**Kick-off memo: heavy-duty survey quadcopter**

Our customers are integrators of survey equipment. They hang their own cameras and laser scanners under an aircraft and sell the set to mapping and inspection crews. They want a battery quadcopter that carries a serious sensor and a video camera together. Plan for 300 a year.

What it has to do:

- Carry up to 2.5 kg on the 38 mm dovetail plate with 45° flanks that integrators already use. The sensor is changed by hand and fits one way round only. Our standard sensor set hangs 118 mm below its plate and must clear the ground by 30 mm.
- Carry a steadied video camera that looks all round and from 15° up to straight down, with a level horizon at 45° of bank.
- With one light payload, take off at 6.7 kg and hover for one hour on 650 W.
- Run at 43.2 V nominal, to suit the chargers in use. Batteries are changed by hand.
- Cruise at 12 m/s on survey lines.
- Stand no higher than 370 mm, to go under the shelf of a survey van.
- Break down with hand tools into pieces no longer than 900 mm.
- Survive a touchdown at 1 m/s, and 100 N sideways on any one foot.
- Know its position to centimetres and its heading to 1°, also near steel structures.
- Give sharp mapping images at 1/500 s.
- Work in light rain and dust, from -10 to 40 °C.

The works cost should stay under 6,000 euros with battery and video camera, without the customer's sensor. At this volume, tooling has to earn its place. Processes and suppliers are open.

The designer's answer:

**What one hour in the air demands**

One hour at 650 W is 650 Wh. Thirty-six 21700 cells of 3.6 V and 5 Ah hold 648 Wh and weigh 36 x 68 g = 2.45 kg. Pouch cells at about 200 Wh/kg would weigh 3.2 kg. Twelve in series give 43.2 V; three in parallel give 75 A, against 4 x 17 A = 68 A at full thrust. A fourth string would add 0.8 kg, so I stop at three.

The rest depends on disc area. At 6.7 kg, four 460 mm propellers need 417 W of ideal power, or 640 W at the shafts with a figure of merit of 0.65. Nothing is left for electronics. At 610 mm the ideal figure is 315 W, so I take 610.

Such a propeller needs about 0.034 N m per newton of thrust. Direct-drive outrunners with a 66 x 10 stator and 100 rpm/V give 1.0 N m at 11.2 A and 1.5 N m at 17 A, which is 44 N of thrust each. They reach the torque without a reducer, which would add noise and wear. With a stator 8 mm long they would stop at 0.8 N m, all that a hover with 2.5 kg takes, and a load slightly off centre would push some rotors past it. The longer stack grows toward the motor's base, so the motor is no taller. Each shaft turns in two 688 bearings, and its head takes the lift.

**Two arms that come off**

Tip to tip, the aircraft is about 1.3 m long, so it has to come apart, and the blades fold to keep each arm narrow. An X frame needs four detachable arms, each with its own power and signal connector. An H frame needs two: a cross tube on each side, a tee, and from there one tube forward and one aft, each with a motor at its end. At full thrust an X arm of the same size bends its root with about 15 N m and an H arm with 18.5 N m. The loads are close, but the H halves the joints that can be left loose. Motors stand 710 mm apart across and 701 mm along, which leaves 91 mm between tips.

The cross tube is carbon, 28 x 26 mm. Its section modulus is 553 mm³, so 18.5 N m gives 33 N/mm². The neck of its 7075 spigot sees 37 N/mm². The spigot slides into a slit 6061 socket that a clamp draws shut, and a screw through both stops the arm from leaving. A key and a handed connector prevent wrong assembly. Small dowels and rivets set the angle of the bonded joints, so the motor faces come out level without a large fixture.

The tees are moulded in PA6-GF30. A thrust of 44 N at 329 mm from the spigot's root gives 14.5 N m, or 26 N/mm². The motor seats are hollow, tapered pods that hold the controllers; milling 1,200 a year from solid would waste most of the metal, so they are investment cast in A356. Cast covers below them are the controllers' heat sinks.

A folding blade pulls on its hinge with about 600 N at 3,400 rpm, estimated from a 37 g blade. The root leaves 69 mm² beside the pivot hole, so it sees about 9 N/mm². A steel sleeve takes the screw's force, and a wave spring sets the drag.

The legs hang from the sleeves that join motor seats and side tubes, well outboard of the sensor. They are glass-filled nylon because link antennas inside them must radiate. With 100 N across the foot, the leg's top sees 25.1 N m over 593 mm³, or 42 N/mm². The saddle above it is keyed by a hollow dowel, which shears with 2.2 kN over 14.4 mm², or 150 N/mm².

**A body that lies level in cruise**

The body is pitched 12° nose-up against the rotors, so that it lies level when the aircraft leans into its cruise. A milled 6061 beam joins the arm sockets under the battery. Nose and belly could be carbon lay-ups, which are lighter, but hand work on every shell doesn't fit the cost target. I mould them in PA6-GF30 with 1.6 mm walls. The covers above the arm sockets, clips and boxes are sintered in PA12, since 300 to 600 a year don't pay for a mould. Flat metalwork is cut by laser and bent.

The battery is the top of the body and slides in from behind on two rails. A sprung latch holds it. On the 12° slope its 2.8 kg pull aft with 6 N, so two rubber pads brake it when the latch is pressed. The receptacle floats 0.8 mm each way, so the rails carry the pack and the contacts don't. A foam gasket closes the front seam, meshes cover the air slots, and low points have drains.

**Keeping the rotors out of the pictures**

The rotors turn at 35 to 57 Hz. The sensor's carrier hangs on three silicone mounts of 2.5 N/mm. With 2.5 kg it sags by 25 / 7.5 = 3.3 mm and bounces at just under 9 Hz; with a light sensor this rises to about 16 Hz. Stiff mounts would pass the shake on. Two catch rods hold the carrier if the silicone tears. The dovetail has an off-centre stop pin, which admits the plate one way round, and a thumb screw.

The video head has its own four dampers and turns in the order pan, tilt, roll. A slip ring frees pan from any stop. The roll motor sits behind the tilt axis and balances the camera. To reach 120°/s in 0.1 s, 0.4 kg at a 60 mm radius needs 0.03 N m; the pan motor is rated at 0.08. Tilt and roll move less inertia and have 0.05 each.

Two satellite antennas stand on the tees, 710 mm apart. An error of 5 mm between them turns the heading by 0.4°. The compass is only a second source.

**Leads, assembly and service**

Battery leads are 6 mm², those to each arm 4 mm², and those on to each motor 1.5 mm². They run inside body and tubes; only the leads to camera and sensor run outside, with most of their supply pairs sleeved. The beam with its sockets is laid into the tub first. Boards follow, then the deck, whose hatch leaves the power terminals within reach, then the nose. Arms are built and wired separately. Legs unscrew by hand.

**Check against the memo**

- Payload of 2.5 kg: to be tested. With the video head the aircraft weighs about 9.6 kg, and 23.5 N a rotor needs 0.80 N m, four fifths of the rating. Peak thrust is 1.9 times the weight. It needs 38 V at the winding, so it fades as the battery empties. The flight controller therefore lands the aircraft once the battery falls to 37 V in hover. Full thrust then draws about 27 A more through some 0.08 ohm, and the 35 V left still give 38 N a rotor, 1.6 times the weight.
- Dovetail, hand change, one way round: met for plates with a groove for the stop pin and a notch for the thumb screw; missed for a plain plate, which has to be milled first. A milled one, the same as under the mapping set, is meant to come in the box with each aircraft, but isn't in the model yet. The buyer must say whether integrators can be asked to change plates.
- Ground clearance: met, 35 mm unloaded and about 32 mm at full sag.
- Camera view: met in hover except aft, straight down and up toward the rotors, with endless pan, 20° up to 120° down, and 65° of roll each way; missed in cruise, where the 12° lean leaves 8° up when looking ahead. In a 45° bank the horizon is held looking ahead, but not toward the low side. The sensor hides part of the view aft, and 15° up toward a rotor the camera looks through its blades. Looking straight down, pan and roll share one axis, so sway isn't fully steadied. A new video head must put roll before tilt, balance the camera without the roll motor and reach 15 + 12 = 27° up; the buyer must say whether the other limits may stay.
- Take-off mass of 6.7 kg: missed. I estimate 7.1 kg with the video head alone and 7.65 kg with the mapping set too; 0.1 kg of it is the price of the longer stators. The 0.4 kg must be sought in shells and metalwork, or allowed by the buyer together with 664 W.
- 650 W: missed by 14 W. The estimate is right at 650 W for 7.0 kg, so 7.1 kg take 650 x (7.1/7.0)^1.5 = 664 W; at 6.7 kg it would be 609 W.
- One hour: missed, at about 54 minutes with the video head alone and 49 with both payloads. Cells of 5 x 60/54 = 5.6 Ah, as light and good for 23 A, must be found, and the hour flown down to the 37 V at which the aircraft lands.
- 43.2 V and battery change by hand: met, with 12 x 3.6 V = 43.2 V, and a latch that a thumb presses down by 4.5 mm to let the pack slide out.
- Cruise at 12 m/s: to be tested.
- Height of 370 mm: met, 368 mm at the antenna posts. The blades reach 363 mm, and I want the antennas' tops above them. Legs and posts 5 mm longer each would miss the limit by 8 mm.
- Pieces under 900 mm: met; an arm with folded blades is about 775 mm long.
- Touchdown and side load: to be tested. The leg's 42 N/mm² are under half of the 100 or so that damp PA6-GF30 bears, and the hardened dowel bears well over its 150. The tee's spigot is worse off: 100 N across a foot bends it with 26 N m and twists it with 30 N m, together about 66 N/mm², so it must be tested damp and at 40 °C. And 100 N fore or aft on a foot twists the arm root with 30 N m, which the clamp's friction must hold, backed only by the M4 safety screw and a 1.5 mm key; its grip at the clamp screw's preload has to be worked out before release.
- Position, heading, image sharpness, rain, dust and temperature: to be tested.
- Cost: not costed. Parts, assembly hours and tooling spread over 300 a year must be added up against the 6,000 euros before release. Moulded shells and tees, sintered small parts, laser-cut sheet and the absence of large fixtures serve it.

Open points, not yet in the model below:

- Holding up release: video head, cells, weight, dovetail plate, the arm clamps' grip and costing.

design.py (build123d, millimetres) builds the pieces and their assembly, and ends with product, the parts list, where each made piece names the folder of its shop programs. Its other words: bodies: what moves as one, the first standing still; joins: how the copies of a body hold; joints: a tree, each at 0 in the pose drawn; stops: copies that meet at the end of a range; springs: their two ends; cables: drawn only; order: each copy with the way it comes from, and how far; show: about six seconds of the product at work; bends: pressed aside as the other moves; carries: the load of its use; yearly: how many are made in a year; spec: the ratings, loads, sizes and flows of such a product; drives: what moves each axis; tools: tool points with their payload; balances: it walks, flies, swims or balances. Part 1 of 5:

FILE: design.py
"""Survey quadcopter: an H frame with folding propellers, a slide-in battery, a video gimbal and a mapping payload."""

import functools
import math

from build123d import *


# Airframe: x across, y aft, z up
DIAGONAL, MOTOR_X, TUBE_Z = 998, 355, 301
MOTOR_Y = math.sqrt((DIAGONAL / 2) ** 2 - MOTOR_X**2)
DIHEDRAL, BODY_PITCH, BAY_Z = 9, 12, 277
ROOT_Z = TUBE_Z - MOTOR_X * math.tan(math.radians(DIHEDRAL))
ARM_LENGTH = MOTOR_X / math.cos(math.radians(DIHEDRAL))
CROSS_D, SIDE_D, TUBE_WALL, BOND = 28, 25, 1, 0.1  # BOND: the glue line
M2, M2_5, M3, M4 = 2.4, 2.9, 3.4, 4.5  # clearance holes
SMALL_PILOT, PILOT = 1.7, 2.3  # for tapping screws of 2.2 and 2.9

# Arm root, measured along the arm from the centre line
SHANK_FROM, SOCKET_FROM, SPIGOT_FROM, SOCKET_TO = 36, 67, 98, 146
SHANK_D, SOCKET_D, SPIGOT_BORE, SPIGOT_LAP = 25, 32, 23.6, 28
SEAL_AT, SEAL_D, SEAL_WIDTH, SLIT, SLIT_LENGTH = 103, 25.5, 2, 1.6, 28
COLLAR_D, SOCKET_END, RECEPTACLE_AT, SLIT_MOUTH = 31, SOCKET_TO - 1.5, SOCKET_FROM + 5, 4
# A dowel sets the angle of each bonded joint, so that the motors stand upright without a fixture
FRAME_PIN, SOCKET_PIN, KEY_PIN = (2, 4), (2.5, 6), (1.5, 8)
SOCKET_PIN_AT, RECEPTACLE_SCREW_AT, KEY_AT, LAP_PIN = 60, 90, 121, 12
CLAMP_WIDTH, CLAMP_D, CLAMP_EAR, CLAMP_DROP, CLAMP_PAD = 16, 40, 15, 21, 21.5
CLAMP_AT, GUIDE_AT = SOCKET_TO - CLAMP_WIDTH / 2, 228

# Tee and antenna
TEE_D, TEE_BLEND, TEE_REACH, TEE_RIVET_Y, TEE_PAD, TEE_PAD_Y = 27.5, 6, 30, 38, 17, 7
TEE_LAP, TEE_RUN, TEE_BORE, STUB_BORE = 24, 46, 20, 22.2
POST_D, POST_FOOT, POST_FROM, POST_TO, POST_DISH = 25, 26.2, 20, 67, (16, 0.5)
POST_SOCKET, POST_LAP, POST_BORE, POST_ROOF, ANTENNA_D, ANTENNA_LENGTH, COMPASS_HEIGHT = 23.6, 7, 21, 2.4, 14.8, 28, 5
ANTENNA_Z = POST_TO - POST_ROOF - ANTENNA_LENGTH
COMPASS_Z = ANTENNA_Z - COMPASS_HEIGHT
TEE_GRIP, RADIO_BOX, RADIO_ROOF, PANEL_DEPTH = 3, (36, 96, 20), 4, 0.4
RADIO_SCREWS = [(x, y) for x in (-13, 13) for y in (-43, 43)]

# Motor seat: origin on the motor's axis, level with the side tube, y toward the tee
# The pod's sections are ellipses on a line that rises toward the lamp: place, half width, half height
POD, POD_RISE = [(-41, 32, 32), (-29, 33, 32.5), (-17, 33.5, 32.5), (-5, 33.6, 31.6), (7, 33.4, 29.8), (19, 30.8, 26.6), (31, 22.6, 19.9), (43, 15.6, 15), (55, 14, 14)], 0.11
POD_NOSE, POD_LEAN = [(18.5, -37), (48.5, -7)], 10  # the facets round the lamp, at the top
SEAT_TOP, SEAT_SEAM, SEAT_BOTTOM, SEAT_WALL, SEAT_ROOF, SEAT_FLOOR, SEAT_HEEL, SEAT_NECK = 12, -6, -12, 1.5, 1.6, 1.3, 39, POD[-1][0]
SLEEVE_D, SLEEVE_LENGTH, SLEEVE_STOP, SLEEVE_SPIGOT, SLEEVE_LAP, SLEEVE_TAPER = 28, 46, 24, 22, 14, (0.7, 16)
SLEEVE_BORE, SLEEVE_HOLLOW, NECK_PIN = 19.8, 24.2, 5.5
SIDE_LENGTH = 250
SIDE_FROM = MOTOR_Y - SEAT_NECK - SLEEVE_STOP - SIDE_LENGTH
WINDOW, WINDOW_Y, WINDOW_Z = (23, 6), -34, -1.5
ESC_SCREWS, ESC_Z, ESC_SIZE, ESC_Y = [(-21, -2), (21, -2)], -8.7, (50, 54), -2
LEAD_HOLE, SEAT_DRAINS = (0, 24), [(0, -26), (0, 31)]

# Motor, from the top of its seat
MOTOR_D, MOTOR_HEIGHT, BASE_D, BASE_HEIGHT, MOTOR_PCD = 74, 29, 70, 5, 32
TUBE_D, LOWER_BEARING, UPPER_BEARING, SHAFT_D = 22, -2, 16, 8
BEARING_WIDTH, SHAFT_HEAD, SHAFT_END, SHAFT_HOLLOW = 5, 10.5, LOWER_BEARING + 0.5, 27
STATOR_D, STATOR_Z, STACK, SLOTS, POLES = 66, 9, 10, 24, 28
MOTOR_KV, MOTOR_OHMS, MOTOR_AMPS, MOTOR_PEAK_AMPS = 100, 0.22, 11.2, 17
RING_FROM, RING_TO, RING_BORE, BELL_UNDER, BELL_BORE, VANES = 7, 21, 71.8, 23, 70, 6

# Propeller, from the top of the motor
HINGE_R, ROOT_D, ROOT_T, PIVOT_D, WASHER_T, WAVE_GAP = 25, 20, 5, 6, 0.5, 0.7
HUB_FOOT, HUB_PLATE, HUB_PCD, HUB_BLOCK, CAP_T, FLANGE_T = 2.5, 7, 20, 14.5, 1.9, 1
HUB_GAP, HUB_DRAIN = 8, (2.5, 4.5)
HUB_TOP = HUB_PLATE + ROOT_T + 2 * WASHER_T + WAVE_GAP
BLADE_Z = HUB_PLATE + WASHER_T + ROOT_T / 2
# from the hinge: distance, leading edge, trailing edge, pitch, thickness
BLADE_ROOT = [(11, 10, -10, 0, 5), (16, 14, -17, 5, 4.3), (22, 19.5, -29.5, 10.5, 3.7), (30, 24, -39, 14.5, 3.4), (40, 25.5, -42, 17.5, 3.3), (52, 26, -43, 19, 3.2), (65, 25, -41.5, 19, 3.1)]
BLADE_TAPER = [(x, 29.5 - 0.07 * x, 0.145 * x - 51, 5 + 1350 / (HINGE_R + x), 3.5 - 0.008 * x) for x in range(80, 261, 20)]
BLADE = [*BLADE_ROOT, *BLADE_TAPER, (272, 10.2, -11.4, 9.5, 1.3), (280, 8.5, -9, 9.5, 1.3)]
FOLD = 90
ROTOR_POSE = (40, 131, 42, 138)

# Leg, from the side tube's axis
LEG_Y, LEG_D, LEG_TIP_D, LEG_WALL, FOOT_HEIGHT, FOOT_STEM = 69, 26, 21, 1.3, 5, 10
LEG_ROOF, LEG_JOINT, LEG_TOP, LEG_THREAD, LEG_SCREW_Y = -18, -32, -50, 22, 6.5
FOOT_NECK, ANTENNA_SEAT, LEG_DOWEL = 1.75, 17, (6, 8, 4.2)
LEG_DOWEL_SEAT = LEG_DOWEL[0] + 0.03
LEG_LENGTH = TUBE_Z + LEG_TOP - FOOT_HEIGHT

# Body: pitched nose-up, z = 0 on the battery's rails
BELLY, BODY_TOP, RIM, WALL, SEAM, DRAFT, SHUT_OFF = -42, 77, 4, 1.6, 0.3, 1, 5
BAY_FRONT, BAY_REAR, BODY_FRONT, BODY_REAR = -47, 115, 95, 88.5
RIDGE, CREASE, FOREFOOT = (-58, BODY_TOP - 0.4), (-133, 48), (-25, BELLY)  # on the centre line
STERN = [(102, BELLY), (116.6, RIM), (115.9, 44), (96, 75)]
CROWN_R, CHIN_R, RIDGE_R, CREASE_R, EDGE_R, BILGE_R, TAIL_R, INSIDE_R = 1000, 220, 55, 12, 11, 20, 14, 0.9
FLOOR, SKIRT = BELLY + WALL, RIM + SEAM
RAIL_X, RAIL_GROOVE, RAIL_Y, RAIL_LENGTH = 74, 77.2, 32, 152
RAIL_SLOT, RAIL_TOP, FUNNEL, SILL = WALL + 0.4, 3.9, (8, -1.2, 3.7), -0.1
OVERRUN, BATTERY_TRAVEL, BASE_NOSE = 0.5, 165, (3, 9, 0.6)
RAIL_SCREWS = [(x, RAIL_Y + y) for x in (-82, 82) for y in (-60, 0, 60)]
DECK_Z, DECK_T, DECK_X, DECK_REAR, BULKHEAD_Y = -2, 0.91, 62, 102, -50.5
KNEE_X, KNEE_WIDTH, KNEE_FOOT, KNEE_FRONT, KNEE_SCREWS, KNEE_BOLTS = 68, 6, -8.5, -58, (-41, -17), (20, 44)
CHIN_SCREW_Z, CHIN_WELL = -1, 6
BULKHEAD_FOOT, BULKHEAD_GAP, GASKET, DRAG_PAD, DRAG_PADS = 5.5, 0.9, (5, 6.4), (8, 2.5), [(-40, 97), (40, 97)]
HATCH, HATCH_Y, SPAR_HATCH, FILM_T = (86, 56), 60, (72, 26), 0.125
NOTCH, TRIM_WALL, TRIM_LIP, HEAVY, CLIP_AT, CLIP_SIZE, CLIP_LEADS = (28, 13, -24), 0.8, 1.5, 4.6, (-37, 11), (8, 16, 8.5), [(-4.6, 5.6), (4.6, 5.6)]
CORE_Y, CORE_WIDTH, CORE_WALL, CORE_WINDOW, CORE_WINDOWS = 5, 29.5, 1.75, (22, 20, 6), [(-14, -21), (14, -21)]
CORE_RELIEF, CORE_POCKET, CORE_EAR_GAP = (54, 3), (104, 5), (-29.5, -13)
CORE_SCREWS = [(x, CORE_Y + y) for x in (-45, 45) for y in (-19, 19)]
NOSE_SCREWS = [(-78, 62), (78, 62)]
POWER_SIZE, POWER_Y, POWER_Z, POWER_HOLES = (124, 62), 63, -22, (116, 54)
FLIGHT_SIZE, FLIGHT_Y, FLIGHT_Z, FLIGHT_HOLES = (46, 56), 62, -35.5, (39, 49)
RANGE_AT, BELLY_GROMMET, DRAINS = (-60, 75), (0, -18), [(-30, 93), (30, 93), (0, 110)]
RADAR_AT, RADAR_SIZE, RADAR_CORNER, RADAR_MODULE = (0, -122, 9), (72, 38), 5, (66, 31, 14)
PILOT_AT, PILOT_SIZE, PORT_AT, PORT_SIZE = (-32, -128, 39.5), (44, 14, 18), (52, -88, 16), (16, 14)
COMPUTER_AT, COMPUTER_HOLES, PLUG_AT, PLUG_SIZE = (-15, 42), (62, 36), (-82, 31), (10, 30)
PLUG_FLANGE, PLUG_SCREWS, CABLE_BUSH = (14, 49, 4), [(0, -21), (0, 21)], (5, 6, 4.5)
SHOULDER, FLOAT, RECEPTACLE_BODY = (3.2, 1.1), 0.8, (14, 36, 16)
VIDEO_AT, VIDEO_SIZE, VIDEO_HOLES, NOSE_PLUG_AT, NOSE_PLUG_SIZE = (41, 37), (26, 42, 10), (20, 36), (59.5, 32), (8, 16, 5)
LATCH_SIZE, LATCH_FOOT, LATCH_TAB, LATCH_TRAVEL, LATCH_PLAY, LATCH_PIN, LATCH_PIN_Z = (18, 7), -33, (12, 12), 4.5, 0.2, (3, 22), -11
LATCH_Y, LATCH_FLOOR, LATCH_SPRING, SPRING_D = BAY_REAR + LATCH_SIZE[1] / 2, LATCH_FOOT - LATCH_TRAVEL - 2, 13, 4
LATCH_SLOT_Z = LATCH_PIN_Z + LATCH_TRAVEL / 2 + 0.25
SLOT_WIDTH, BREATHER = SOCKET_D + 1, (-42, -3, 3)
BROW_MESH = [(8, -61), (56, -52), (73, -41), (73, -11)]
BROW_ROWS, BROW_FROM, BROW_PITCH, BROW_SLOT, MESH_T = (7, 6, 7, 4), -16, (21, 8.6), (15, 3.2), 0.4  # down the brow from its ridge
BROW_SLOTS = [((k - (count - 1) / 2) * BROW_PITCH[0], BROW_FROM - BROW_PITCH[1] * row) for row, count in enumerate(BROW_ROWS) for k in range(count)]
BROW_HOLES, BROW_HOLE, BROW_DEPTH = [(-50, -47), (0, -55.5), (50, -47)], 4, 5

# Battery: 12 x 3 cells of size 21700 in two banks
CELL_D, CELL_LENGTH, CELL_PITCH, COLUMNS, ROWS, CELL_X = 21.2, 70.2, 22.3, 6, 3, 0.8
PACK_Y, PACK_Z, HOLDER_T, HOLDER_X, BUSBAR_T = 24, WALL + ROWS * CELL_PITCH / 2 + 0.7, 3, (26, 62), 0.3
CASE_SCREWS, CASE_SCREW_Z, SPOT_FACE = (-22, 14, 50, 86), 13, 0.4
BMS_SIZE, BMS_Y, BMS_Z, BMS_HOLES, BMS_PILOT_DEPTH = (124, 40), 99, 26, (116, 32), 7
BMS_SEAT = Plane((0, BMS_Y, 0), x_dir=(-1, 0, 0), z_dir=(0, 1, 0))
FUSE_AT, FUSE_BODY, FUSE_LENGTH = (0.45 - RAIL_X, 32, 25), (12, 16, 8), 41
SHELF, LINER_T, BUSBAR_TAB, INSULATOR = (5.1, 1.3), 0.25, (10, 9), (11.6, 20, 0.3)
GRIP_WIDTH, GRIP_REAR, GRIP_FLOOR, GRIP_LIP, GRIP_RAMP = 42, 109, 48.2, 60, [(60, 71.2), (85, 71.2, 6), (92.8, 63.5, 6)]
# The recesses in the left half of the top: two long ones, and two broad ones that taper
RECESSES = [[(2.5, -37, 4), (16, -37, 4), (16, 52, 4), (2.5, 52, 4)], [(21, -37, 4), (37, -37, 4), (37, 4, 4), (21, 14, 3)],
            [(42, -37, 4), (73, -37, 8), (71, 6, 5), (42, 1, 3)], [(27, 66, 3), (27, 18, 3), (42, 9, 6), (71, 14, 5), (70, 66, 7)]]
RECESS_FLOOR, RECESS_WALL = 70.4, 1.2
BOARD_T = 1.6

# Gimbal
PAN_Y, TILT_Y, TILT_Z, TILT_UP = -184, -202, 201, 16
BRACKET_Z, BRACKET_T, BRACKET_KNEE, BRACKET_SHIN, BRACKET_ELBOW, BRACKET_ANKLE, BRACKET_HEEL, BRACKET_WIDTH = 302, 3.04, -150, (-135, 291), (-93, 281.5), -74, -42, (20, 32)
HARNESS_SLOT, HARNESS_SLOT_AT = (38, 7), {2: 6, 3: -29}
GIMBAL_DAMPER, GIMBAL_DAMPERS, SPIDER_ARM = (10, 10), [(37, 0), (0, 27), (-37, 0), (0, -27)], 11
GIMBAL_PLATE_T, PAN_D, PAN_PCD, YOKE_TOP, YOKE_BRIDGE, YOKE_IN, YOKE_ARM = 1.9, 38, 20, 257, 4.5, 36.5, 5
GIMBAL_PLATE_Z = BRACKET_Z - GIMBAL_DAMPER[1] - GIMBAL_PLATE_T
PAN_MOTOR, HEAD_MOTOR, HEAD_PCD, PIN_PCD = (34, GIMBAL_PLATE_Z - 2 - YOKE_TOP), (34, 16), 14, 18
MOTOR_BORE, SLIP_RING, SLIP_SEAT, PAN_LEAD, ROLL, ROLL_STOP = 5, (12.5, 25.5), 6, (0, -13), 65, (23, 5, 13.4)
SLIP_FOOT = -2 - SLIP_SEAT
SLIP_TOP = SLIP_FOOT + SLIP_RING[1]
CATCH_POSTS, CATCH_POST, CATCH_HOLE = [(-25, 0), (25, 0)], (5, 9, 2), 7.5
DRUM_D, DRUM_REAR, DRUM_FRONT, CAP_END = 66, -27, 20, -46
IDLE_SEAT, IDLE_FIT, DRUM_WALL, DRUM_FLOOR, CAP_SEAT, CAP_WALL, CAP_FLOOR = (21.04, 5), 12, 1.5, 2.2, (63.8, 7), 4.5, 5
PIN_SLOT, CONTROLLER_Z, CAP_SINK, CAP_GROOVE, STEM_D, STEM_FLOOR = 4, DRUM_REAR, 1.8, (5.6, 21, 2.4), 30, 1.2
ROLL_Z = CAP_END + CAP_FLOOR
STEM_Z, BARREL_FROM = ROLL_Z + HEAD_MOTOR[1], DRUM_FRONT + 0.6
BARREL_D, BARREL_TO, LENS_D, LENS_TO, GLASS_D = 64, 62, 54, 82, 38
HOOD_FROM, HOOD_TO, HOOD_MOUTH = 50, 86, (106, 90, 38)

# Payload mount and mapping payload, in the body's frame
MOUNT_T, MOUNT_DAMPER, CARRIER_Z, CARRIER_T = 3.04, (16, 20), -96, 1.9
# Three dampers stand round the payload's line of weight; the front one hangs low, from an arm that reaches forward over the interface box
MOUNT_DAMPERS, DAMPER_ARM_Y, DAMPER_ARM_WIDTH, DAMPER_ARM_HEAD = [(-35, 30), (35, 30), (0, -16)], 4, 14, (44, -27)
SIDE_ARM, SIDE_ARM_Y = [(58, 0), (69, -17), (85, -17)], (34, 46)
TONGUE_TIP, TONGUE_ROOT = 32, 68
DAMPER_ARM_Z, DAMPER_ARM_SCREWS = CARRIER_Z + MOUNT_DAMPER[1] + BRACKET_T, [(0, 17), (0, 25)]
MOUNT_Z = BELLY - MOUNT_T
POST_LENGTH = MOUNT_Z - MOUNT_DAMPER[1] - CARRIER_Z
CATCH_RODS, ROD_D, ROD_HOLE, ROD_GAP = [(-38, 52), (38, 52)], 6.35, 12.5, 7
BRACKET_SCREWS = [(x, y) for x in (-11, 11) for y in (-57, -47)]
SLIDE_Z, SLIDE_Y, SLIDE_SIZE, LOCK_Y = CARRIER_Z - CARRIER_T, 35, (52, 70, 8.5), -13
SLIDE_SCREWS = [(x, SLIDE_Y + y) for x in (-22.5, 22.5) for y in (-25, 25)]
STOP_PIN, STOP_GROOVE, SHOE_NOSE = (-13, -23), (3.4, 1.9), (13, 12, 2.5)
LOCK_X, LOCK_LENGTH, LOCK_NOTCH, LOCK_THREAD, PAYLOAD_TRAVEL = 16.5, 30, 6.4, 12, 78
DOCK_Y = SLIDE_Y + SLIDE_SIZE[1] / 2
DOCK_SCREWS, DOCK_LEAD = [(x, DOCK_Y + 10) for x in (-5, 5)], (0, DOCK_Y + 5)
DOCK_PLUG_SCREWS, DOCK_PLUG_LEAD = [(x, DOCK_Y - 2.5) for x in (-5, 5)], (0, DOCK_Y - 2.5)
DOVETAIL, DOVETAIL_HEIGHT, SHOE_Z = 38, 4, -110  # Arca-Swiss slide: 38 wide, flanks of 45 degrees
SHOE_SCREWS = [(x, SLIDE_Y + y) for x in (-9, 9) for y in (-22, 22)]
INTERFACE_SCREWS, INTERFACE_TOP, INTERFACE_LEAD = [(-14, -8), (7, 46)], 24, (0, 37)
FRAME_X, FRAME_T, SHELF_Z, SHELF_SCREWS, SHELF_SCREW_Z = 50, 1.52, -133, (-31, -22, 40), -126
FRAME_TOP, FRAME_LIP, STRAP_Y, STRAP_WIDTH = (-9, 44), (-14, -101), (62, 84), 15
CHEEK_X = FRAME_X - FRAME_T
SHELF_GROMMET, SCANNER_SCREWS, SCANNER_T = (0, 42), [(12, 0), (24, 0)], 3.04
CLINCH_HOLE, COUNTERSINK = 4.2, {3: 6.8, 4: 9}
CAMERA_BOX, CAMERA_R = ((-CHEEK_X, CHEEK_X), (14, 114), (-205, -157)), 14
CAMERA_SCREWS, CAMERA_SCREW_Z, SCANNER_AT = (67, 79), -175, (-9, -31, -178)

# Places
BODY = Pos(0, 0, BAY_Z) * Rot(-BODY_PITCH, 0, 0)
ROOTS = [Rot(0, 0, turn) * Pos(0, 0, ROOT_Z) * Rot(0, 90 - DIHEDRAL, 0) for turn in (0, 180)]
CLAMPS = [Pos((root * Pos(0, 0, CLAMP_AT)).position) * Rot(0, -side * DIHEDRAL, 0) for root, side in zip(ROOTS, (1, -1))]
TEES = [Rot(0, 0, turn) * Pos(MOTOR_X, 0, TUBE_Z) for turn in (0, 180)]
SEATS = [Pos(x * MOTOR_X, y * MOTOR_Y, TUBE_Z) * Rot(0, 0, 90 + 90 * y) for x, y in ((1, -1), (1, 1), (-1, 1), (-1, -1))]
SLEEVES = [seat * Pos(0, SEAT_NECK, 0) * Rot(-90, 0, 0) for seat in SEATS]
LEGS = [seat * Pos(0, LEG_Y, 0) for seat in SEATS]
MOTORS = [seat * Pos(0, 0, SEAT_TOP) for seat in SEATS]
ROTORS = [Pos(motor.position) * Rot(0, 0, turn) for motor, turn in zip(MOTORS, ROTOR_POSE)]
HUBS = [rotor * Pos(0, 0, MOTOR_HEIGHT) for rotor in ROTORS]
HINGES = [hub * Rot(0, 0, turn) * Pos(HINGE_R, 0, 0) for hub in HUBS for turn in (0, 180)]
HEAD = Pos(0, TILT_Y, TILT_Z) * Rot(90 - TILT_UP, 0, 0)
DOWN, FORE, AFT = Rot(180, 0, 0), Rot(90, 0, 0), Rot(-90, 0, 0)
LEFT, RIGHT = Rot(0, 90, 0), Rot(0, -90, 0)
ON, UNDER = (Align.CENTER, Align.CENTER, Align.MIN), (Align.CENTER, Align.CENTER, Align.MAX)
CUT = Mode.SUBTRACT


def outline(points, plane=Plane.XY):
    """A closed sketch. A third number at a corner rounds it, or chamfers it if negative."""
    corners = []
    for k, (x, y, *size) in enumerate(points):
        if size and size[0] < 0:
            here = Vector(x, y)
            corners += [here + (Vector(other[:2]) - here).normalized() * -size[0] for other in (points[k - 1], points[(k + 1) % len(points)])]
        else:
            corners.append(Vector(x, y))
    with BuildSketch(plane) as sketch:
        with BuildLine():
            Polyline(*corners, close=True)
        make_face()
        for x, y, *size in points:
            if size and size[0] > 0:
                fillet(sketch.vertices().sort_by_distance((x, y, 0))[0], size[0])
    return sketch.sketch


def both_sides(half):
    return [*half, *((-x, *rest) for x, *rest in reversed(half) if x)]


def half_section(points):
    """Radius and height of a turned piece."""
    return outline(points, Plane.XZ)


def circle_of(diameter, count=4, start=45):
    return [(diameter / 2 * math.cos(a), diameter / 2 * math.sin(a)) for a in (math.radians(start + 360 * k / count) for k in range(count))]


def corners_of(size, y=0):
    return [(a * size[0] / 2, y + b * size[1] / 2) for a in (-1, 1) for b in (-1, 1)]


def level(z):
    return Plane.XY.offset(z)


def across(y):
    """The plane at y that looks forward: its axes are x and z."""
    return Plane.XZ.offset(-y)


def upward(x, y, z):
    """A level plane whose depth lies above it."""
    return Plane((x, y, z), x_dir=(1, 0, 0), z_dir=(0, 0, -1))


def in_body(place):
    return BODY.inverse() * place


def holes(plane, points, diameter, depth):
    """Plain holes from a plane into the piece that is being built."""
    with Locations(plane), Locations(*points):
        Cylinder(diameter / 2, depth, align=UNDER, mode=CUT)


def posts(plane, points, diameter, height):
    with Locations(plane), Locations(*points):
        Cylinder(diameter / 2, height, align=ON)


def pin_hole(pin):
    """A dowel is glued in with the joint that it sets."""
    return pin[0] + 0.05


def slab(x, y, z, mode=Mode.ADD):
    """A block between two values on each axis."""
    with Locations((min(x), min(y), min(z))):
        Box(*(abs(b - a) for a, b in (x, y, z)), align=Align.MIN, mode=mode)


def folded(points, thickness, radius, plane):
    """The edge of a bent sheet: its face runs through the points, and its metal lies to the left."""
    path = [Vector(p) for p in points]
    ways = [(b - a).normalized() for a, b in zip(path, path[1:])]
    near, far = [], []
    for k, point in enumerate(path):
        before, after = ways[max(k - 1, 0)], ways[min(k, len(ways) - 1)]
        other = point + Vector(-before.Y - after.Y, before.X + after.X) * (thickness / (1 + before.dot(after)))
        turn = before.cross(after).Z
        near.append((point.X, point.Y, radius + thickness * (turn > 0) if abs(turn) > 1e-6 else 0))
        far.append((other.X, other.Y, radius + thickness * (turn < 0) if abs(turn) > 1e-6 else 0))
    return outline(near + far[::-1], plane)


# ---------------------------------------------------------------- body


def facet(*corners):
    """The plane through three corners that looks out of the body."""
    a, b, c = map(Vector, corners)
    normal = (b - a).cross(c - a).normalized()
    return Plane(a, z_dir=normal if normal.dot(a - Vector(0, 20, 15)) > 0 else -normal)


def slope(a, b):
    """The facet across the body between two corners of its side view."""
    return Plane((0, *a), x_dir=(1, 0, 0), z_dir=facet((0, *a), (0, *b), (1, *a)).z_dir)


def half_width(y, z=RIM):
    """Widest at the seams, with draft toward the nose and the top."""
    lean = math.tan(math.radians(DRAFT))
    return BODY_FRONT + (y - BAY_FRONT) * (lean if y < BAY_FRONT else (BODY_REAR - BODY_FRONT) / (BAY_REAR - BAY_FRONT)) - abs(z - RIM) * lean


def flank(y, z):
    """The left side of the body, from the seam toward y and from the rim toward z."""
    return facet(*((half_width(a, b), a, b) for a, b in ((BAY_FRONT, RIM), (BAY_FRONT, z), (y, RIM))))


def crowned(plane, inset):
    """All that lies under a facet which is arched across the body."""
    axis = plane.offset(-CROWN_R).origin
    return Solid.make_cylinder(CROWN_R - inset, 600, Plane(axis - plane.y_dir * 300, x_dir=-plane.z_dir, z_dir=plane.y_dir))


def chin(inset=0):
    """All that lies behind the chin, which bulges from the crease to the belly."""
    chord = Vector(0, *FOREFOOT) - Vector(0, *CREASE)
    inward = -slope(CREASE, FOREFOOT).z_dir
    centre = Vector(-150, *CREASE) + chord / 2 + inward * math.sqrt(CHIN_R**2 - chord.length**2 / 4)
    return Solid.make_cylinder(CHIN_R - inset, 300, Plane(centre, x_dir=inward, z_dir=(1, 0, 0)))


def on(plane, edges, inset):
    """The edges that lie `inset` behind a facet."""
    return [e for e in edges if all(abs(plane.to_local_coords(e @ t).Z + inset) < 0.01 for t in (0, 0.5, 1))]


def crossing(edges, corner):
    """The edge across the body that is nearest to a corner of its side view."""
    return min((e for e in edges if (e @ 0).X * (e @ 1).X < 0), key=lambda e: e.distance_to((0, *corner)))


def blank(faces, side, y, z, inset):
    """The block between both flanks and behind some facets. It runs on to y and z, past its seams."""
    with BuildPart() as part:
        slab((-110, 110), y, z)
        for plane in [*faces, side, opposite(side)]:
            split(bisect_by=plane.offset(-inset), keep=Keep.BOTTOM)
    return part.part


def opposite(plane):
    return Plane((-plane.origin.X, plane.origin.Y, plane.origin.Z), z_dir=(-plane.z_dir.X, plane.z_dir.Y, plane.z_dir.Z))


BROW, TAIL = slope(RIDGE, CREASE), slope(*STERN[2:])
BAY = Plane((0, BAY_FRONT, RIM), x_dir=(1, 0, 0), z_dir=(0, -1, math.tan(math.radians(DRAFT))))
CHIN_SEATS = [across(KNEE_FRONT - WALL).shift_origin((x, KNEE_FRONT - WALL, CHIN_SCREW_Z)) for x in (-KNEE_X, KNEE_X)]
RADAR, SERVICE_PORT, PILOT_EYE = (across(place[1]).shift_origin(place) for place in (RADAR_AT, PORT_AT, PILOT_AT))


@functools.cache
def nose_hull(inset=0):
    """The outside of the nose, or the room that lies `inset` inside it."""
    side, rear = flank(CREASE[0], BODY_TOP), BAY_FRONT + 25
    with BuildPart() as nose:
        add(blank([], side, (-160, rear), (-70, 90), inset))
        for shape in (crowned(slope(RIDGE, (BAY_FRONT, BODY_TOP)), inset), crowned(BROW, inset), chin(inset)):
            add(shape, mode=Mode.INTERSECT)
        for corner, radius in ((RIDGE, RIDGE_R), (CREASE, CREASE_R)):
            fillet(crossing(nose.edges(), corner), radius - inset)
        fillet([e for plane in (side, opposite(side)) for e in on(plane, nose.edges(), inset) if e.center().Y < rear - 1], EDGE_R - inset)
    return nose.part


@functools.cache
def tub_hull(inset=0):
    side, belly, stern, top = flank(BAY_REAR, BELLY), slope(FOREFOOT, STERN[0]), slope(*STERN[:2]), RIM + 14
    with BuildPart() as tub:
        add(blank([belly, stern], side, (-160, 160), (-70, top), inset))
        fillet([e for plane in (side, opposite(side)) for e in on(plane, on(belly, tub.edges(), inset), inset)], BILGE_R - inset)
        add(chin(inset), mode=Mode.INTERSECT)
        for corner in (FOREFOOT, STERN[0]):
            fillet(crossing(tub.edges(), corner), EDGE_R - inset)
    return tub.part


@functools.cache
def case_hull(inset=0):
    side, foot = flank(BAY_REAR, BODY_TOP), -10
    with BuildPart() as case:
        add(blank([BAY, TAIL, slope(*STERN[1:3])], side, (-160, 160), (foot, 90), inset))
        add(crowned(slope((BAY_FRONT, BODY_TOP), STERN[3]), inset), mode=Mode.INTERSECT)
        for corner in STERN[2:]:
            fillet(crossing(case.edges(), corner), TAIL_R - inset)
        fillet([e for plane in (side, opposite(side)) for e in on(plane, case.edges(), inset) if e.center().Z > foot + 1 and e.center().Y > BAY_FRONT + 9], EDGE_R - inset)
        if inset >= WALL:
            fillet([e for e in on(BAY, case.edges(), inset) if e.center().Z > foot + 1], INSIDE_R)
    return case.part


def tapered(plane, size, corner, length, mode=Mode.ADD, angle=DRAFT):
    """A block that widens from a plane into the depth."""
    grow = length * math.tan(math.radians(angle))
    ends = []
    for k in (0, 1):
        with BuildSketch(mode=Mode.PRIVATE) as end:
            RectangleRounded(size[0] + 2 * k * grow, size[1] + 2 * k * grow, corner + k * grow)
        ends.append(plane.offset(-k * length).location * end.sketch)
    loft(ends, ruled=True, mode=mode)


def bosses(plane, points, diameter, length):
    """Drafted posts that end on a plane."""
    with Locations(plane), Locations(*points):
        Cone(diameter / 2 + length * math.tan(math.radians(DRAFT * 0.6)), diameter / 2, length, align=UNDER)


def pilots(plane, points, diameter, depth):
    """Cored holes for tapping screws."""
    with Locations(plane), Locations(*points):
        Cone(diameter / 2 + 0.04 - depth * math.tan(math.radians(DRAFT * 0.55)), diameter / 2 + 0.04, depth, align=UNDER, mode=CUT)


def nose_skin():
    with BuildPart() as skin:
        add(nose_hull())
        tapered(PILOT_EYE, (PILOT_SIZE[0] + 3.6, PILOT_SIZE[1] + 3.6), 2.4, 26)
    return skin.part


def facing_aft(seat, behind=0):
    """A seat in the chin as seen from inside: what is tapered from it widens toward the front."""
    return Plane(seat.offset(-behind).origin, x_dir=(-1, 0, 0), z_dir=(0, 1, 0))


def chin_wells(wall=0):
    """The hollows for the two screws and the service port, or their outsides."""
    with BuildPart() as wells:
        for seat in CHIN_SEATS:
            bosses(facing_aft(seat, wall), [(0, 0)], CHIN_WELL + 1.6 * wall, 45)
        tapered(facing_aft(SERVICE_PORT, wall), [size + 1 + 1.6 * wall for size in PORT_SIZE], 3 + 0.8 * wall, 30)
    return wells.part


def make_nose_shell(vented=True):
    """Cooling air comes in through the brow, and leaves through the gills."""
    bulkhead = Plane((0, BULKHEAD_Y - DECK_T, 0), x_dir=(-1, 0, 0), z_dir=(0, 1, 0))
    with BuildPart() as fittings:
        bosses(bulkhead, NOSE_SCREWS, 5.6, 46)
        for x, z in NOSE_SCREWS:
            tapered(bulkhead.shift_origin((x, bulkhead.origin.Y, z + 10)).offset(-1), (1, 16), 0.3, 38, angle=0.6)
        add(chin_wells(WALL))
        add(nose_hull(WALL / 2), mode=Mode.INTERSECT)
    with BuildPart() as nose:
        add(nose_skin())
        add(nose_hull(WALL), mode=CUT)
        split(bisect_by=BAY.offset(OVERRUN + SEAM), keep=Keep.TOP)
        add(fittings.part)
        add(chin_wells(), mode=CUT)
        if vented:
            with BuildSketch(BROW), Locations(*BROW_SLOTS):
                SlotOverall(*BROW_SLOT)
            extrude(amount=-BROW_DEPTH, mode=CUT)
            holes(BROW, BROW_HOLES, BROW_HOLE, BROW_DEPTH)
        tapered(PILOT_EYE, (PILOT_SIZE[0] + 0.2, PILOT_SIZE[1] + 0.2), 1.2, 32, CUT, 0.6)
        tapered(RADAR, (RADAR_MODULE[0] + 0.4, RADAR_MODULE[1] + 0.4), 3, 58, CUT, 0.6)
        tapered(SERVICE_PORT, (11, 5.4), 1, WALL, CUT)
        pilots(bulkhead, NOSE_SCREWS, PILOT, 13)
        for seat in CHIN_SEATS:
            holes(seat, [(0, 0)], M2_5, WALL)
        for side in (1, -1):
            with BuildSketch(Plane.YZ.offset(side * (BODY_FRONT - 2))):
                with Locations((-79, 43)):
                    SlotOverall(20, 8, rotation=10)
                with Locations((-63, 26)):
                    SlotOverall(22, 4, rotation=100)
            extrude(amount=4, both=True, mode=CUT)
    return nose.part


def make_mesh(corners):
    """Water-repellent polyester mesh: air passes, but rain, grit and wires don't"""
    with BuildPart() as mesh:
        extrude(outline([(x, y, 2) for x, y in corners]), MESH_T, dir=(0, 0, 1))
    return mesh.part


def make_brow_mesh():
    """Bent to the crown of the brow"""
    with BuildPart() as mesh:
        extrude(outline([(x, y, 2) for x, y in both_sides(BROW_MESH)]), 10, both=True)
        add(crowned(level(WALL), WALL), mode=Mode.INTERSECT)
        add(crowned(level(WALL), WALL + MESH_T), mode=CUT)
    return mesh.part


def make_gill_mesh():
    return make_mesh([(-91, 39), (-82, 33), (-65, 13), (-57, 13), (-57, 50.5), (-71, 50.5), (-91, 46.5)])


def make_flank_mesh():
    return make_mesh([(-43, 22), (80, 22), (86, 19), (104, 19), (104, 43), (92, 58), (-43, 58)])


def on_flanks(y):
    """The left and right place of a mesh that is drawn in the body's side view."""
    left = flank(y, BODY_TOP).offset(-WALL - MESH_T / 2)
    normal, origin = left.z_dir, Vector(left.origin.dot(left.z_dir) / left.z_dir.X, 0, 0)
    return [Location(Plane(origin * side, x_dir=(-side * normal.Y, normal.X, 0), z_dir=(normal.X, side * normal.Y, side * normal.Z))) * Pos(0, 0, -MESH_T / 2) for side in (1, -1)]


def radar_skin(inset=0):
    with BuildPart() as skin:
        tapered(RADAR.offset(-inset), [size - 2 * inset for size in RADAR_SIZE], RADAR_CORNER - inset, 70)
        fillet(skin.faces().sort_by(Axis.Y)[0].edges(), WALL + INSIDE_R - inset)
    return skin.part


def make_radar_cover():
    with BuildPart() as cover:
        add(radar_skin())
        add(radar_skin(WALL), mode=CUT)
        add(chin(), mode=CUT)
    return cover.part


KNEE_FEET = [(x, y) for x in (-KNEE_X, KNEE_X) for y in KNEE_SCREWS]
SLOT_LOW, SLOT_HIGH = ((in_body(ROOTS[0]) * Pos(0, 0, reach)).position for reach in (75, 92))


def tub_skin():
    with BuildPart() as skin:
        add(tub_hull())
        # the housing of the battery latch
        tapered(Plane((0, LATCH_Y - 7, LATCH_FLOOR - WALL), z_dir=(0, 0, -1), x_dir=(1, 0, 0)), (LATCH_SIZE[0] + 3.7, LATCH_SIZE[1] + 17.9), 2, WALL - LATCH_FLOOR + RIM + 1)
        split(bisect_by=level(RIM), keep=Keep.BOTTOM)
    return skin.part


def tab_room():
    with BuildPart() as room:
        tapered(upward(0, LATCH_Y + 5, -7 - LATCH_TRAVEL), (LATCH_TAB[0] + 0.6, 8), 0.3, RIM + 8 + LATCH_TRAVEL, angle=SHUT_OFF)
    return room.part


def make_belly_tub(drilled=True):
    deck, boards = level(DECK_Z - DECK_T), [(level(POWER_Z), corners_of(POWER_HOLES, POWER_Y)), (level(FLIGHT_Z), corners_of(FLIGHT_HOLES, FLIGHT_Y))]
    guide = [size + 2 * LATCH_PLAY + 2 * (LATCH_FOOT - LATCH_TRAVEL) * math.tan(math.radians(0.6)) for size in LATCH_SIZE]
    with BuildPart() as fittings:
        bosses(deck, RAIL_SCREWS, 5.6, 38)
        bosses(level(KNEE_FOOT), KNEE_FEET, 5.8, 33)
        for x, y in RAIL_SCREWS:
            tapered(Plane((x + math.copysign(9, x), y, deck.origin.Z - 1)), (14, 1), 0.3, 36, angle=0.6)
        for plane, points in boards:
            bosses(plane, points, 4.6, 21)
        add(tub_hull(WALL / 2), mode=Mode.INTERSECT)
    with BuildPart() as tub:
        add(tub_skin())
        add(tub_hull(WALL), mode=CUT)
        add(fittings.part)
        split(bisect_by=BAY.offset(OVERRUN), keep=Keep.BOTTOM)
        # the battery leaves through the rear wall
        tapered(upward(0, BAY_REAR, SILL), (2 * RAIL_GROOVE + 6, 24), 1, RIM + 1, CUT, SHUT_OFF)
        # latch guide, with the spring's seat and room for the thumb tab
        tapered(upward(0, LATCH_Y, LATCH_FOOT - LATCH_TRAVEL), guide, 0.3, -LATCH_FLOOR, CUT, 0.6)
        holes(level(LATCH_FOOT - LATCH_TRAVEL), [(0, LATCH_Y)], SPRING_D + 0.6, LATCH_FOOT - LATCH_TRAVEL - LATCH_FLOOR)
        add(tab_room(), mode=CUT)
        tapered(upward(0, LATCH_Y - 12.5, LATCH_FLOOR), (LATCH_SIZE[0] - 0.4, 13.4), 0.5, -LATCH_FLOOR, CUT)
        if drilled:
            holes(Plane.YZ.offset(LATCH_SIZE[0]), [(LATCH_Y, LATCH_PIN_Z)], LATCH_PIN[0] + BOND, 2 * LATCH_SIZE[0])
        # drains at the low end
        holes(level(LATCH_FLOOR), DRAINS, 3, LATCH_FLOOR - BELLY)
        holes(level(LATCH_FLOOR), [(0, LATCH_Y)], 2, WALL)
        # the slots for the arm sockets are open to the rim, so that the tub comes off the spar
        for side in (1, -1):
            with BuildSketch(Plane.YZ.offset(side * (SOCKET_FROM + 1))):
                SlotCenterPoint(((SLOT_LOW.Y + SLOT_HIGH.Y) / 2, (SLOT_LOW.Z + SLOT_HIGH.Z) / 2), (SLOT_HIGH.Y, SLOT_HIGH.Z), SLOT_WIDTH)
                with Locations((SLOT_HIGH.Y, SLOT_HIGH.Z)):
                    Rectangle(SLOT_WIDTH, SLOT_WIDTH, align=(Align.CENTER, Align.MIN))
            extrude(amount=side * 30, mode=CUT)
            if drilled:
                holes(Plane((side * BODY_FRONT, *BREATHER[:2]), z_dir=(side, 0, 0)), [(0, 0)], BREATHER[2], 4)
        # screws, cables and the range sensor's window
        holes(level(FLOOR), CORE_SCREWS, M3, WALL)
        holes(level(FLOOR), [RANGE_AT, BELLY_GROMMET], 10, WALL)
        for x, y in RAIL_SCREWS:
            pilots(deck, [(x, y)], PILOT, 13)
        for x, y in KNEE_FEET:
            pilots(level(KNEE_FOOT), [(x, y)], PILOT, 10)
        for plane, points in boards:
            pilots(plane, points, SMALL_PILOT, min(plane.origin.Z - FLOOR + 0.8, 10))
    return tub.part


def make_slot_cover(side=1):
    """Sits on the arm socket and closes the tub's slot above it; its lips lie behind the wall"""
    with BuildPart() as cover:
        for outer, inner, width, foot in ((0, WALL + 0.2, SLOT_WIDTH - 0.4, 6), (WALL + 0.2, WALL + 2, SLOT_WIDTH + 5, 0)):
            with BuildPart(mode=Mode.ADD):
                add(tub_hull(outer))
                add(tub_hull(inner), mode=CUT)
                slab((side * RAIL_X, side * BODY_FRONT), (SLOT_HIGH.Y - width / 2, SLOT_HIGH.Y + width / 2), (SLOT_HIGH.Z + foot, RIM), Mode.INTERSECT)
        holes(Plane(in_body(ROOTS[side < 0])).offset(SOCKET_END), [(0, 0)], SOCKET_D + BOND, SOCKET_END)
    return cover.part


def make_right_slot_cover():
    return make_slot_cover(-1)


def rail_section():
    edge, wall = RAIL_SCREWS[-1][0] + 2.8, RAIL_GROOVE + 2
    return [(RAIL_X - 1, DECK_Z), (edge, DECK_Z), (edge, 0), (wall, 0), (wall, RAIL_TOP), (RAIL_X, RAIL_TOP), (RAIL_X, RAIL_SLOT), (RAIL_GROOVE, RAIL_SLOT), (RAIL_GROOVE, 0), (RAIL_X - 1, 0)]


def make_battery_rail():
    """An extrusion; the flange of the battery runs in its groove, which opens to a funnel at each end"""
    length, low, high = FUNNEL
    with BuildPart() as rail:
        extrude(outline(rail_section(), Plane.XZ), RAIL_LENGTH / 2, both=True)
        for end in (RAIL_LENGTH / 2, -RAIL_LENGTH / 2):
            throat = end - math.copysign(length, end)
            extrude(outline([(end, low), (end, high), (throat, RAIL_SLOT), (throat, 0)], Plane.YZ.offset(RAIL_GROOVE)), 5, dir=(-1, 0, 0), mode=CUT)
        holes(level(0), [(x, y - RAIL_Y) for x, y in RAIL_SCREWS[3:]], M3, -DECK_Z)
    return rail.part


def make_bulkhead_knee():
    """Braces the bulkhead on the tub and holds the chin of the nose; its heel is the battery's stop"""
    face, deck, heel, top, end = BULKHEAD_Y - DECK_T, DECK_Z - DECK_T, BAY_FRONT - OVERRUN, KNEE_BOLTS[1] + 4, KNEE_SCREWS[1] + 3.5
    with BuildPart() as knee:
        extrude(outline([(end, KNEE_FOOT), (end, deck), (heel + 2.5, deck, 2.5), (heel, -0.4), (heel, RIM), (face, RIM), (face, top), (face - 4.5, top, 2), (KNEE_FRONT, RIM), (KNEE_FRONT, KNEE_FOOT, 2)], Plane.YZ),
                KNEE_WIDTH / 2, both=True)
        holes(level(deck), [(0, y) for y in KNEE_SCREWS], M3, deck - KNEE_FOOT)
        holes(across(face - 8), [(0, z) for z in KNEE_BOLTS], 2.5, 8)
        holes(across(KNEE_FRONT), [(0, CHIN_SCREW_Z)], 2.5, 7)
    return knee.part


def make_core():
    """The beam between the arm sockets"""
    top = DECK_Z - DECK_T
    with BuildPart() as core:
        with BuildSketch(level(FLOOR)):
            with Locations((0, CORE_Y)):
                Rectangle(2 * SOCKET_FROM + 4, CORE_WIDTH)
            with Locations(*[(x, CORE_Y) for x in {x for x, _ in CORE_SCREWS}]):
                SlotCenterToCenter(38, 7, rotation=90)
            offset(amount=5)
            offset(amount=-5)
        extrude(amount=top - FLOOR)
        for length, depth in (CORE_POCKET, (2 * SHANK_FROM - 8, top - FLOOR - 1.5)):
            with BuildSketch(level(top)):
                with Locations((0, CORE_Y)):
                    RectangleRounded(length, CORE_WIDTH - 2 * CORE_WALL, 6)
            extrude(amount=-depth, mode=CUT)
        for root in ROOTS:
            end = Plane(in_body(root)).offset(SOCKET_FROM)
            split(bisect_by=end, keep=Keep.BOTTOM)
            holes(end, [(0, 0)], SHANK_D + BOND, SOCKET_FROM - SHANK_FROM + 0.5)
            holes(end, [(0, 0)], 21, SOCKET_FROM - 29)
            holes(Plane(in_body(root) * Pos(-SHANK_D, 0, SOCKET_PIN_AT) * RIGHT), [(0, 0)], pin_hole(SOCKET_PIN), SHANK_D)
        for side in (1, -1):
            for z in (FLOOR, top - CORE_RELIEF[1]):
                slab((side * CORE_RELIEF[0], side * 80), (-30, 30), (z, z + CORE_RELIEF[1]), CUT)
            slab((-80, 80), (CORE_Y + side * CORE_WIDTH / 2, side * 40), CORE_EAR_GAP, CUT)
        holes(level(top), CORE_SCREWS, 3, 8)
        holes(level(FLOOR + 10), CORE_SCREWS, 3, 10)
        with BuildSketch(across(CORE_Y)):
            with Locations(*CORE_WINDOWS):
                RectangleRounded(*CORE_WINDOW)
        extrude(amount=CORE_WIDTH / 2, both=True, mode=CUT)
    return core.part

def deck_section(grow=0):
    front, under = BULKHEAD_Y - DECK_T - grow, DECK_Z - DECK_T - grow
    return folded([(front, BODY_TOP), (front, under), (DECK_REAR, under)], DECK_T + 2 * grow, 1.5 - grow, Plane.YZ)


def bulkhead_edge(inset=BULKHEAD_GAP):
    """The outline of the bulkhead above its foot, which follows the inside of the nose."""
    inset += WALL
    top, sag = BODY_TOP - 0.1 - inset, lambda x: x**2 / 2 / CROWN_R
    foot, shoulder = (half_width(BULKHEAD_Y, z) - inset for z in (BULKHEAD_FOOT, top))
    with BuildSketch() as edge:
        with BuildLine():
            Polyline((-shoulder, top - sag(shoulder)), (-foot, BULKHEAD_FOOT), (foot, BULKHEAD_FOOT), (shoulder, top - sag(shoulder)))
            ThreePointArc((shoulder, top - sag(shoulder)), (0, top), (-shoulder, top - sag(shoulder)))
        make_face()
        fillet(edge.vertices().group_by(Axis.Y)[-1], EDGE_R - inset)
    return edge.sketch


def notch(grow=0):
    """The way of the leads from the nose into the tub, across the deck's bend."""
    half, top, rear = (size + grow for size in NOTCH)
    with BuildPart() as room:
        extrude(outline(both_sides([(half, DECK_Z - 4), (half, top, 4 + grow)]), across(BULKHEAD_Y - 4)), 8, dir=(0, 1, 0))
        extrude(outline(both_sides([(half, BULKHEAD_Y - 4), (half, rear, 4 + grow)]), level(DECK_Z - 4)), 8, dir=(0, 0, 1))
    return room.part


def make_deck():
    """The floor of the battery bay, bent up as the nose's bulkhead, which spreads the video radio's heat. A driver reaches all terminals of the power board through its hatch"""
    (ear, front), bulkhead = RAIL_SCREWS[3], across(BULKHEAD_Y - 3)
    with BuildPart() as deck:
        extrude(deck_section(), BODY_FRONT, both=True)
        with BuildSketch(across(BULKHEAD_Y + 2)):
            Rectangle(200, 170)
            add(bulkhead_edge(), mode=CUT)
            Rectangle(2 * DECK_X, 20, mode=CUT)
        extrude(amount=6, mode=CUT)
        with BuildSketch():
            with Locations((0, BULKHEAD_Y + 2)):
                Rectangle(200, 170, align=(Align.CENTER, Align.MIN))
            add(outline(both_sides([(DECK_X, BULKHEAD_Y), (DECK_X, front - 7, 2), (ear + 3, front - 5, 3), (ear + 3, front + 5, 3), (DECK_X, front + 7, 2), (DECK_X, RAIL_Y - 8, 2), (ear + 3, RAIL_Y - 5, 3),
                                    (ear + 3, DECK_REAR, 5)])), mode=CUT)
            with Locations((0, HATCH_Y)):
                RectangleRounded(*HATCH, 4)
                with GridLocations(120, 0, 2, 1):
                    RectangleRounded(18, HATCH[1], 4)
            with Locations((0, CORE_Y)):
                RectangleRounded(*SPAR_HATCH, 6)
        extrude(amount=-5, mode=CUT)
        holes(level(0), CORE_SCREWS + RAIL_SCREWS, M3, 5)
        add(notch(), mode=CUT)
        holes(bulkhead, NOSE_SCREWS, M3, 5)
        holes(bulkhead, [(x, z) for x in (-KNEE_X, KNEE_X) for z in KNEE_BOLTS], M2_5, 5)
        holes(bulkhead, [(COMPUTER_AT[0] + x, COMPUTER_AT[1] + z) for x, z in corners_of(COMPUTER_HOLES)], M2_5, 5)
        holes(bulkhead, [(VIDEO_AT[0] + x, VIDEO_AT[1] + z) for x, z in corners_of(VIDEO_HOLES)], M2_5, 5)
        holes(bulkhead, [(PLUG_AT[0] + x, PLUG_AT[1] + z) for x, z in PLUG_SCREWS], SHOULDER[0] + 2 * FLOAT, 5)
        holes(bulkhead, [CLIP_AT], M2, 5)
        with BuildSketch(bulkhead):
            with Locations(PLUG_AT):
                RectangleRounded(PLUG_SIZE[0] + 2, PLUG_SIZE[1] + 2, 1)
            with Locations(COMPUTER_AT):
                RectangleRounded(50, 36, 5)
        extrude(amount=-5, mode=CUT)
    return deck.part


def make_deck_film():
    """Stuck over the deck's openings once the terminals are tight, so that water runs on aft to the drains"""
    front, rear, tongue = HATCH_Y - HATCH[1] / 2 - 4.5, HATCH_Y + HATCH[1] / 2 + 4.5, SPAR_HATCH[0] / 2 + 5
    with BuildPart() as film:
        extrude(outline(both_sides([(tongue, CORE_Y - SPAR_HATCH[1] / 2 - 4, 3), (tongue, front, 1), (RAIL_X - 2, front, 3), (RAIL_X - 2, rear, 3)])), FILM_T, dir=(0, 0, 1))
    return film.part


def make_lead_clip():
    """The two main leads snap into it, and it holds them clear of all metal"""
    length, width, height = CLIP_SIZE
    with BuildPart() as clip:
        with BuildSketch(Plane.YZ):
            RectangleRounded(width, height, 0.5, align=(Align.CENTER, Align.MIN))
            with Locations(*CLIP_LEADS):
                Circle(HEAVY / 2, mode=CUT)
                Rectangle(HEAVY - 0.8, height, align=(Align.CENTER, Align.MIN), mode=CUT)
        extrude(amount=length / 2, both=True)
        holes(level(7), [(0, 0)], SMALL_PILOT, 7)
    return clip.part


def make_heat_sink():
    """An extruded comb between the computer and its fan"""
    with BuildPart() as sink:
        with BuildSketch():
            Rectangle(56, 2.5, align=(Align.CENTER, Align.MIN))
            with GridLocations(5.46, 0, 11, 1):
                Rectangle(1.4, 11, align=(Align.CENTER, Align.MIN))
        extrude(amount=16, both=True)
    return sink.part


def make_latch():
    """The battery presses the ramp down as it slides in; the long stem keeps it upright under a thumb"""
    half, reach, taper = LATCH_SIZE[1] / 2, LATCH_TAB[1], -LATCH_FOOT * math.tan(math.radians(0.6))
    with BuildPart() as latch:
        extrude(outline([(taper - half, LATCH_FOOT), (half - taper, LATCH_FOOT), (half, -3.5, 3.3), (reach, -3.5, 1), (reach, -0.5, 1), (half, -0.5, 3.3), (1 - half, 3.5), (-half, 3.5), (-half, -0.5)], Plane.YZ),
                LATCH_SIZE[0] / 2 - taper, both=True)
        for side in (1, -1):
            slab((side * LATCH_TAB[0] / 2, side * LATCH_SIZE[0]), (half, reach), (LATCH_FOOT, 3.5), CUT)
        with BuildSketch(Plane.YZ):
            with Locations((0, LATCH_SLOT_Z)):
                SlotCenterToCenter(LATCH_TRAVEL + 0.3, LATCH_PIN[0] + 0.2, rotation=90)
        extrude(amount=LATCH_SIZE[0], both=True, mode=CUT)
        holes(level(LATCH_FLOOR + LATCH_SPRING), [(0, 0)], SPRING_D + 0.4, LATCH_SPRING)
    return latch.part


def make_latch_spring():
    with BuildPart() as spring:
        revolve(half_section([(SPRING_D / 2 - 0.5, 0), (SPRING_D / 2, 0), (SPRING_D / 2, LATCH_SPRING), (SPRING_D / 2 - 0.5, LATCH_SPRING)]), Axis.Z)
    return spring.part


# ---------------------------------------------------------------- battery

CELLS = [((column - (COLUMNS - 1) / 2) * CELL_PITCH, (row - (ROWS - 1) / 2) * CELL_PITCH) for column in range(COLUMNS) for row in range(ROWS)]


CASE_SEATS = [Plane((side * (half_width(y, CASE_SCREW_Z) - SPOT_FACE), y, CASE_SCREW_Z), x_dir=(0, side, 0), z_dir=(side, 0, 0)) for side in (1, -1) for y in CASE_SCREWS]
KEYPAD = Location(TAIL) * Pos(50, -16, 0)
PLUG = Location(BAY.shift_origin((PLUG_AT[0], BAY_FRONT + (PLUG_AT[1] - RIM) * math.tan(math.radians(DRAFT)), PLUG_AT[1])))


def grip_room(wall=0):
    """The notch in the rear of the top, which runs down into the closed pocket where the fingers draw and carry the battery; or its outside."""
    (start, floor), knee, bend = GRIP_RAMP
    with BuildPart() as room:
        tapered(upward(0, (start + GRIP_REAR) / 2, GRIP_FLOOR - wall), (GRIP_WIDTH + 2 * wall, GRIP_REAR - start + 2 * wall), 4 + wall, 36)
        # the drain, through the lip to the outside
        tapered(upward(0, GRIP_REAR + 1, GRIP_FLOOR - wall), (2 + 2 * wall, 8), 0.3, 20)
        with BuildSketch(Plane.YZ):
            add(outline([(start - 9, BODY_TOP + 9), (start - 9, floor), knee, bend, (bend[0] + 0.3, GRIP_FLOOR, 1), (BAY_REAR, GRIP_FLOOR), (BAY_REAR, BODY_TOP + 9)]))
            if wall:
                offset(amount=wall, kind=Kind.INTERSECTION)
        extrude(amount=GRIP_WIDTH, both=True, mode=Mode.INTERSECT)
    return room.part


def recesses(wall=0):
    """The openings in the top, which reach down to the liner; or their outsides."""
    with BuildPart() as room:
        with BuildSketch(level(BODY_TOP + 1)):
            for corners in RECESSES:
                add(outline(corners))
            mirror(about=Plane.YZ)
            if wall:
                offset(amount=wall)
        extrude(amount=BODY_TOP + (1 if wall else 2) - RECESS_FLOOR, dir=(0, 0, -1), taper=3)
    return room.part


def case_skin():
    with BuildPart() as skin:
        add(case_hull())
        tapered(Plane((0, GRIP_REAR - 12, GRIP_LIP)), (GRIP_WIDTH + 2 * WALL + 0.6, 24.6 + 2 * WALL), 4.3 + WALL, GRIP_LIP - STERN[2][1])
    return skin.part


def case_room():
    return case_hull(WALL) - grip_room(WALL) - recesses(RECESS_WALL)
